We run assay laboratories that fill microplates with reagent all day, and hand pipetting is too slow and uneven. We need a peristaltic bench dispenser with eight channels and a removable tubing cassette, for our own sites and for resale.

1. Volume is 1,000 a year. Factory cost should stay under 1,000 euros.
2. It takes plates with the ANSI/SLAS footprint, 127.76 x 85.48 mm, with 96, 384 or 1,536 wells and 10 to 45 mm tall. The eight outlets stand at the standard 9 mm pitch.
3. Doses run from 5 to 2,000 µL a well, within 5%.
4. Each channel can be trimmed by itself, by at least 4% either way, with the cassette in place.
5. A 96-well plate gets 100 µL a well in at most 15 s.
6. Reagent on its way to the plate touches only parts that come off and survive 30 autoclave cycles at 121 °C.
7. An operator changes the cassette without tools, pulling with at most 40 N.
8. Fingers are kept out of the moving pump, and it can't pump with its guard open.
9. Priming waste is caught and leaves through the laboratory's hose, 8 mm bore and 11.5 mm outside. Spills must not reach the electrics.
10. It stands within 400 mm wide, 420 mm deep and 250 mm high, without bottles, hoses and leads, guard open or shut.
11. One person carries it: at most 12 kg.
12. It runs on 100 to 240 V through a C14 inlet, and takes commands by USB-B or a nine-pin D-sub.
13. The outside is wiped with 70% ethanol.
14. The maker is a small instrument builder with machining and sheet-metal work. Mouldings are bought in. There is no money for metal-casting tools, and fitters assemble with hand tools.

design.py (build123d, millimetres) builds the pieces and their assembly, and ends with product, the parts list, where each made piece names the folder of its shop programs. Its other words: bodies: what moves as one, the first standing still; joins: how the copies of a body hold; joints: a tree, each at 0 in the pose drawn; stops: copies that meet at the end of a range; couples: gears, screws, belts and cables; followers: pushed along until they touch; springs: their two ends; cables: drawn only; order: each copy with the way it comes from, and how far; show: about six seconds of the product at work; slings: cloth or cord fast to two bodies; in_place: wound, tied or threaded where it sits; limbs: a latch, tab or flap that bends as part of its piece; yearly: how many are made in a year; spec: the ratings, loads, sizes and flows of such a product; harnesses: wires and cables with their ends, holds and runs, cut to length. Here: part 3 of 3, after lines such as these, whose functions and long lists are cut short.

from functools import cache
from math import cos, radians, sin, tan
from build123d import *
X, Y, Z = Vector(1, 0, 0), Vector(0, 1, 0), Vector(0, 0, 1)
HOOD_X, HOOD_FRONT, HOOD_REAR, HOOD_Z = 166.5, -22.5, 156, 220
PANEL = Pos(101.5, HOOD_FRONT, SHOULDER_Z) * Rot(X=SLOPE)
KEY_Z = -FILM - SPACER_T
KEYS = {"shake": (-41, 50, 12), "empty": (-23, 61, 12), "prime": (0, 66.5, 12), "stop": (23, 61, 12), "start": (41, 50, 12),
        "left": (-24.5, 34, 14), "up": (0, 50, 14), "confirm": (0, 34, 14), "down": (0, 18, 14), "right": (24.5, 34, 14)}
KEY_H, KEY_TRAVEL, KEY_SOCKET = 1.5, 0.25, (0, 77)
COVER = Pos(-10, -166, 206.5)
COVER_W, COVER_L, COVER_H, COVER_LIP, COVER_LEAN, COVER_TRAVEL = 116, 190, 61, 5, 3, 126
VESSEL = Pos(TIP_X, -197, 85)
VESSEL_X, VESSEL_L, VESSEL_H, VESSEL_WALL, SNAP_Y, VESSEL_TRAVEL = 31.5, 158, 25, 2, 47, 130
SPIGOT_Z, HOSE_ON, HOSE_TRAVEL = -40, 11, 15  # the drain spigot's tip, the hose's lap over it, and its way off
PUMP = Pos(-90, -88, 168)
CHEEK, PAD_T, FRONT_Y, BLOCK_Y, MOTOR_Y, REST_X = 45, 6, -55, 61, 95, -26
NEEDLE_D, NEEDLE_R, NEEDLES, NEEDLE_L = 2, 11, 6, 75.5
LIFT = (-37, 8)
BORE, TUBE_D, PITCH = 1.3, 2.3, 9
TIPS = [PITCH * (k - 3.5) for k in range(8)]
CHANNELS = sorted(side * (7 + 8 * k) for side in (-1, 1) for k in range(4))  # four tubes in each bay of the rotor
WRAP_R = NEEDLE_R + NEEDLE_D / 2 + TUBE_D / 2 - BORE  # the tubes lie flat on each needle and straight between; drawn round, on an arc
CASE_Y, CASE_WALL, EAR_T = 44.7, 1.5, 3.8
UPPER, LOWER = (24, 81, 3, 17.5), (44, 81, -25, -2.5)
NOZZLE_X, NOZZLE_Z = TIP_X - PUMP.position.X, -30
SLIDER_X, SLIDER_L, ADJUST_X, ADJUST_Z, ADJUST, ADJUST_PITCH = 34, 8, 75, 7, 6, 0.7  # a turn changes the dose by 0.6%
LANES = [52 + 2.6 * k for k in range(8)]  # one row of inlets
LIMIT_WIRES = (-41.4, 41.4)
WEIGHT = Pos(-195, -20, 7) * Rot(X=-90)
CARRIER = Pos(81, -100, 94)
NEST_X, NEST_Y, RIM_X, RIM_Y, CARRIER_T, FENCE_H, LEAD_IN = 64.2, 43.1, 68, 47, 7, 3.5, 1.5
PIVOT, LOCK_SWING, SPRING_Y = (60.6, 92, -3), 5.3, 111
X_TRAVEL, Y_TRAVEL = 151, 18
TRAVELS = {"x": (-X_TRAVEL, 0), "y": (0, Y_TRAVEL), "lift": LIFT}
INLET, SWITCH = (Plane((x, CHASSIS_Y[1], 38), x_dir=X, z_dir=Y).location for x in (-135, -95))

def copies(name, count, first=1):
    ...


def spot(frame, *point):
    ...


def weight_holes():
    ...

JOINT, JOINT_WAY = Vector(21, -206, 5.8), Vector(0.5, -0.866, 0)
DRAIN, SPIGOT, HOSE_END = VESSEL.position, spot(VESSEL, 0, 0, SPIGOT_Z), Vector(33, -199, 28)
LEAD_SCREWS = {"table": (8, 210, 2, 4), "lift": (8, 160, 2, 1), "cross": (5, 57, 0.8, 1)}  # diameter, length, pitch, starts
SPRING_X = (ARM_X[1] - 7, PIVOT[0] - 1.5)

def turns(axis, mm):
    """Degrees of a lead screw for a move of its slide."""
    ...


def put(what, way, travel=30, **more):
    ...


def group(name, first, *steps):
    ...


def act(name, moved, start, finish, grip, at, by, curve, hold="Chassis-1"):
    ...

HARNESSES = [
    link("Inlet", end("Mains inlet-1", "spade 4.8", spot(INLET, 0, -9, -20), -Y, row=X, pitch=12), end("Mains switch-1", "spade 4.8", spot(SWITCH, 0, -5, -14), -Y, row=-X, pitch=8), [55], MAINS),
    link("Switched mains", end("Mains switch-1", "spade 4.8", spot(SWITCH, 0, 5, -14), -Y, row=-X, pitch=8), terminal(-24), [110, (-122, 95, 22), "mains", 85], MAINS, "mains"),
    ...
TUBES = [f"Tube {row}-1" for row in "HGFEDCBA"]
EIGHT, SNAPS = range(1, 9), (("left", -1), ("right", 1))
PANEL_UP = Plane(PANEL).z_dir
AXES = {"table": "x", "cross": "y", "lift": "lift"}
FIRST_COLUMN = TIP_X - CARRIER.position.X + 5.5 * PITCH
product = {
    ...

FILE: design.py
    "stops": [
        *[{"joint": name, "at": TRAVELS[axis][end], "between": [f"{name.title()} carriage-1", f"Stop pin-{2 * k + end + 1}"]} for k, (name, axis) in enumerate(AXES.items()) for end in (0, 1)],
        *[{"joint": "cover", "at": end, "between": ["Cover stop screw-1", "Cover guide-1"]} for end in (0, COVER_TRAVEL)],
        *[{"joint": f"stretch {k}", "at": end, "between": [f"Tube slider-{k}", "Upper housing-1"]} for k in EIGHT for end in (-ADJUST, ADJUST)],
        {"joint": "plate lock", "at": -LOCK_SWING, "between": ["Locking arm-1", "Carrier-1"]},
    ],
    "couples": [{"follows": axis, "drive": f"{axis} motor", "ratio": 1 / turns(axis, 1), "starts": LEAD_SCREWS[axis][3], "between": [f"{axis.title()} nut-1", f"{axis.title()} spindle-1"]} for axis in AXES]
    + [{"follows": f"stretch {k}", "drive": f"calibrate {k}", "ratio": -ADJUST_PITCH / 360, "between": [f"Tube slider-{k}", f"Calibration screw-{k}"]} for k in EIGHT],
    "limbs": [{"name": f"{name} snap", "of": "Priming vessel-1", "box": sorted([(side * 28.5, SNAP_Y - side * 7, -16 - side * 10), (side * 34, SNAP_Y + side * 7, -16 + side * 10)]),
               "at": spot(VESSEL, side * 30.5, SNAP_Y, -6), "axis": Y * side, "range": (0, 4.2)} for name, side in SNAPS],
    "slings": [[tube, "head", f"slider {k}"] for k, tube in enumerate(TUBES, 1)],
    "followers": [{"joint": "plate lock", "between": ["Locking arm-1", "Opening pin-1"], "toward": -1},
                  {"joint": "catch", "between": ["Catch ball-1", "Upper housing-1"], "toward": -1},
                  {"joint": "cover catch", "between": ["Catch ball-3", "Rotor cover-1"], "toward": -1},
                  *[{"joint": f"{name} snap", "between": ["Priming vessel-1", "Deck-1"], "toward": -1} for name, _ in SNAPS]],
    "springs": [{"copy": "Lock spring-1", "from": ["carrier", spot(CARRIER, SPRING_X[0], SPRING_Y, 0)], "to": ["locking arm", spot(CARRIER, SPRING_X[1], SPRING_Y, 0)]}],
    # The eight tubes go on unbroken into the weight, and two steel wires, with a crimped end in each half, limit their stretch; all drawn as cables
    "cables": [{"d": TUBE_D, "finish": "clear", "through": [["head", spot(PUMP, lane, FRONT_Y, WRAP_R), -Y], ["head", spot(PUMP, 30, -66 + x, -18 - y), (-1, 0.1, -0.1)],
                                                            ["frame", (-182, -95 + x, 108 - y), (-0.4, 0.6, -0.7)], ["frame", spot(WEIGHT, x, y, 0), Y]]}
               for lane, (x, y) in zip(LANES, weight_holes())]
    + [{"d": 0.8, "finish": "black plastic", "through": [["upper half", spot(PUMP, UPPER[0], y, 5), -X], ["head", spot(PUMP, -8, y, 0), -Z], ["head", spot(PUMP, 15, y, -10), X],
                                                         ["head", spot(PUMP, LOWER[0], y, -WRAP_R), X]]} for y in LIMIT_WIRES],
    "harnesses": HARNESSES,
    "order": [
        {"put": ["Chassis-1"]},
        put([*copies("Frame standoff", 6), *copies("Board standoff", 6), "Earth stud-1"], -Z, 35), put(copies("Foot", 4), -Z),
        put(copies("Clinch nut", 4), -Z, 5),
        put("Tie mount-1", -Y), put(copies("Tie mount", 3, 2), Z), {"put": ["Tie mount-5"], "path": [[-10, 0, 0], [0, 0, 60]]},
        put("Toothed washer-1", Z), put("Earth nut-1", Z),
        put(["Mains inlet-1", "Mains switch-1", "Rocker-1"], Y),
        put("Power supply-1", Z, 100), put(copies("Supply screw", 2), -Z),
        group("board", "Main board-1", put("Serial socket-1", Z)),
        {"put": ["@board"], "path": [[0, -8, 0], [0, 0, 30], [0, -20, 0], [0, 0, 60]]},
        put(copies("Jack post", 2), Y), put(copies("Board screw", 6), Z, 70),
        put("Toothed washer-2", Z), put("Earth nut-2", Z), put("Toothed washer-3", Z), put("Earth nut-3", Z),
        group("rotor", "Rotor shaft-1", put("Middle disc-1", -Y, 70), put("End disc-2", Y, 60), put(copies("Needle", NEEDLES), -Y, 100), put("End disc-1", -Y), put(copies("Disc screw", 3), Z),
              put(["Bearing inner ring-1", "Bearing outer ring-1"], -Y), put(["Bearing inner ring-2", "Bearing outer ring-2"], Y)),
        group("pump body", "Rear plate-1", put([*copies("Ball catch", 2), *copies("Catch ball", 2)], -Y), put(copies("Dowel", 2, 3), Y),
              group("bridge", "Bridge-1", put(copies("Bridge dowel", 2), Y), put(copies("Bridge dowel", 2, 3), -Y)), put("@bridge", -Y), put(copies("Bridge screw", 2), Y)),
        group("drive", "Frame plate-1",
              put([*copies("Stop pin", 2), "Opening pin-1", "Grommet-1", "Home sensor-1", *copies("Dowel", 2)], Z), put(["Sensor screw-1", "Lift column-1"], Z), put(copies("Column screw", 2), -Z),
              put(["Table rail-1", "Table carriage-1"], Z), put(copies("Rail screw", 3), Z), put("Rail screw-4", Z, aside={"Table carriage-1": X * -50}),
              put(copies("Stop pin", 2, 5), -Y), put(["Lift rail-1", "Lift carriage-1"], -Y),
              put(copies("Rail screw", 2, 7), -Y), put(copies("Rail screw", 2, 9), -Y, aside={"Lift carriage-1": Z * LIFT[0]}),
              put("Home sensor-3", X), put("Sensor screw-3", X),
              put(["Lift motor-1", "Lift spindle-1"], -Z, 170), put(copies("Lift motor screw", 4), Z),
              group("saddle", "Saddle-1", put(copies("Stop pin", 2, 3), Z), put(["Cross rail-1", "Cross carriage-1"], Z),
                    put("Rail screw-6", Z), put("Rail screw-5", Z, aside={"Cross carriage-1": Y * Y_TRAVEL}),
                    put(["Home sensor-2", "Table nut-1"], X), put(["Sensor screw-2", *copies("Nut screw", 2)], X)),
              put("@saddle", Z, 60), put(copies("Carriage screw", 4), Z),
              group("table motor", "Motor bracket-1", put(["Table motor-1", "Table spindle-1"], -X, 220), put(copies("Table motor screw", 4), X)),
              put("@table motor", -X, 270), put(copies("Bracket screw", 2), -Z)),
        {"put": ["@drive"], "path": [[0, 0, 30], [-4, 0, 0], [0, 0, 70]]}, put(copies("Frame screw", 6), Z),
        group("head", "Lift block-1", put(["Pump motor-1", "Pump motor shaft-1"], Y), put(copies("Pump motor screw", 4), -Y, 45), put("Coupling-1", -Y), put("Coupling screw-2", Z)),
        put("@head", Z, 70), put(copies("Carriage screw", 4, 5), -Y), put("Lift nut-1", Z, 40), put(copies("Nut screw", 2, 3), Z),
        put(["Tie mount-6", "Cable clip-1"], Y, 8), put("Clip screw-1", Y),
        group("deck", "Deck-1", put("Vessel sensor-1", -Z, 60)),
        {"put": ["@deck"], "path": [[0, 0, 45], [0, -12, 0], [0, 0, 160]]}, put(copies("Hood lug", 4), Z), put("Cable clip-3", Z), put(copies("Deck screw", 4), Z),
        group("carrier", "Carrier-1", put("Lock spring-1", X), put("Locking arm-1", X), put("Pivot screw-1", Z)),
        put("@carrier", Z), put("Cross nut-1", Z), put([*copies("Carrier screw", 2), *copies("Cross nut screw", 2)], Z),
        {"put": ["Cross motor-1", "Cross spindle-1"], "path": [[0, 14, 0], [0, 0, 6], [0, 48, 0]]}, put(copies("Cross motor screw", 4), -Y, 15),
        put("Cable clip-2", Z), put("Clip screw-2", Z),
        put("@pump body", -Y), put(copies("Pump screw", 2), -Y), put("@rotor", -Y, 130), put("Coupling screw-1", Z),
        put("Front plate-1", -Y), put(copies("Bridge screw", 2, 3), -Y), put("Label-1", -Y),
        group("keypad", "Key board-1", put([*copies("Key switch", len(KEYS)), *copies("Key stem", len(KEYS))], PANEL_UP), put("Key spacer-1", PANEL_UP), put("Display window-1", PANEL_UP),
              put("Overlay-1", PANEL_UP), put("Display-1", -PANEL_UP)),
        # Each tube gets its anchors first and is slipped into its slider, and the cassette is closed on the bench and then stretched round the rotor
        group("lower half", "Lower housing-1", put(["Tip band-1", *copies("Tube anchor", 8)], Z), put("Lower lid-1", Z), put(copies("Lid screw", 4, 4), Z)),
        group("upper half", "Upper housing-1", put("Sight window-1", -Z),
              *[step for k in EIGHT for step in (group(f"slider {k}", f"Tube slider-{k}", put(f"Tube anchor-{k + 8}", X), put(f"Calibration screw-{k}", X)), put(f"@slider {k}", -Z))],
              put("Upper lid-1", -Z), put(copies("Lid screw", 3), -Z)),
        put("@lower half", X), put("@upper half", X, 40, aside={"Catch ball-1": Y * 0.9}), {"put": TUBES, "in_place": "threaded"}, put("Tube weight-1", -X),
        group("hood", "Hood-1", put("@keypad", Z), group("guide", "Cover guide-1", put(["Ball catch-3", "Catch ball-3"], Z), put("Cover sensor-1", Z)),
              put("@guide", -Z, 140), put(copies("Guide screw", 4), -Z), group("cover", "Rotor cover-1", put("Cover magnet-1", Z)),
              put("@cover", -Y, 60, aside={"Catch ball-3": Z * 0.9}), put("Cover stop screw-1", -Z)),
        put("@hood", Z, 140), put("Hood screw-1", X), put("Hood screw-2", -X), put(copies("Hood screw", 2, 3), Y),
        group("vessel", "Priming vessel-1", put("Vessel magnet-1", -Z)), put("@vessel", -Y, 135), put("Drain elbow-1", -Z, HOSE_TRAVEL), put("Hose connector-1", JOINT_WAY), put("Drain hose-1", JOINT_WAY, 12),
    ],
    "spec": {
        "size": [None, None, HOOD_Z], "grams": 9100, "volts": 230, "watts": 60,
        "mates": [["Carrier-1", "SBS nest"], ["Tip band-1", "pitch 9"]],
        "wetted": [*TUBES, "Tip band-1", "Tube weight-1", "Priming vessel-1", "Drain elbow-1", "Hose connector-1", "Drain hose-1"],
        "meets": ["water", "ethanol", "autoclave"], "range_c": [10, 40],
        "work": [{"drive": f"{axis} motor", "by": "motor", "out": axis, "travel": travel, "newtons": newtons, "rated": rated}
                 for axis, travel, newtons, rated in (("table", X_TRAVEL, 10, 200), ("cross", Y_TRAVEL, 5, 40), ("lift", LIFT[1] - LIFT[0], 20, 90))],  # at the currents that the board sets
        "flows": [{"of": "water", "bar": 0.5, "in": spot(PUMP, LANES[0], FRONT_Y + 1, WRAP_R), "out": spot(PUMP, NOZZLE_X, TIPS[0], NOZZLE_Z + 1), "bore": 0.5},
                  {"of": "water", "bar": 0, "in": DRAIN - Z * 23, "out": HOSE_END - X * 2, "bore": 5}],
        "acts": [
            act("switch on", "power", 0, 20, "Rocker-1", spot(SWITCH, 0, -5, 5.4), ["Mains switch-1"], [[0, 0], [9, 5], [12, -1], [20, 0]]),
            act("slide vessel in", "vessel", VESSEL_TRAVEL, 0, "Priming vessel-1", spot(VESSEL, VESSEL_X, 17, -12), ["left snap", "right snap"],
                [[VESSEL_TRAVEL, 0.3], [19, 0.3], [16, 11], [14, 4], [2, 4], [1, -3], [0, 0.3]]),
            act("hose on barb", "hose", HOSE_TRAVEL, 0, "Drain elbow-1", SPIGOT - Z * 5, [["Drain elbow-1", "Priming vessel-1"]],
                [[HOSE_TRAVEL, 0.3], [HOSE_ON, 0.3], [9, 2], [4.5, 10], [0, 20]], hold="Priming vessel-1"),
            act("push cover open", "cover", 0, COVER_TRAVEL, "Rotor cover-1", spot(COVER, -58, 7.5, 2.2), ["Ball catch-3", ["Rotor cover-1", "Cover guide-1"]], [[0, 0], [0.5, 3], [2, 1.2], [COVER_TRAVEL, 1]]),
            act("unhook cassette", "cassette", 0, 9, "Upper housing-1", spot(PUMP, 72, -CASE_Y, 15), [["Catch ball-1", "Upper housing-1"], "stretch of the eight tubes"], [[0, 18], [1, 21], [9, 22]]),
            act("calibrate with hex key", "calibrate 1", 0, 360, "Calibration screw-1", spot(PUMP, ADJUST_X + 4, CHANNELS[0], ADJUST_Z), ["thread friction under the tube's stretch"], [[0, 3], [360, 3]]),
            act("pull cover shut", "cover", COVER_TRAVEL, 0, "Rotor cover-1", spot(COVER, -58, 7.5, 2.2), ["Ball catch-3", ["Rotor cover-1", "Cover guide-1"]], [[COVER_TRAVEL, 1], [2, 1.8], [0.5, -0.5], [0, 0]]),
            {"act": "plate in nest", "mate": "SBS plate", "at": CARRIER.position, "hold": "Carrier-1", "by": ["weight"], "curve": [[0, 0], [FENCE_H, 1]], "source": "worked"},
            act("key press", "start", 0, KEY_TRAVEL, "Key stem-5", spot(PANEL, *KEYS["start"][:2], KEY_Z + KEY_H), ["Key switch-5", "Overlay-1"], [[0, 0.9], [0.15, 3.9], [0.2, 3.5], [KEY_TRAVEL, 4.2]]),
        ],
    },
    "show": [
        {"move": {"cover": COVER_TRAVEL}, "seconds": 0.9}, {"move": {"cover": 0}, "seconds": 0.9},
        {"move": {"lift motor": turns("lift", -27)}, "seconds": 0.7}, {"move": {"rotor": 720}, "seconds": 0.6},
        *[step for k in range(3) for step in ({"move": {"table motor": turns("table", FIRST_COLUMN - PITCH * k), "cross motor": turns("cross", PUMP.position.Y - CARRIER.position.Y)}, "seconds": 0.3 if k else 0.7},
                                              {"move": {"rotor": 1080 + 360 * k}, "seconds": 0.3})],
        {"move": {"table motor": turns("table", FIRST_COLUMN - 6 * PITCH), "rotor": 3240}, "seconds": 1.2, "steady": True},
        {"move": {"table motor": 0, "cross motor": 0, "lift motor": 0}, "seconds": 1},
    ],
}
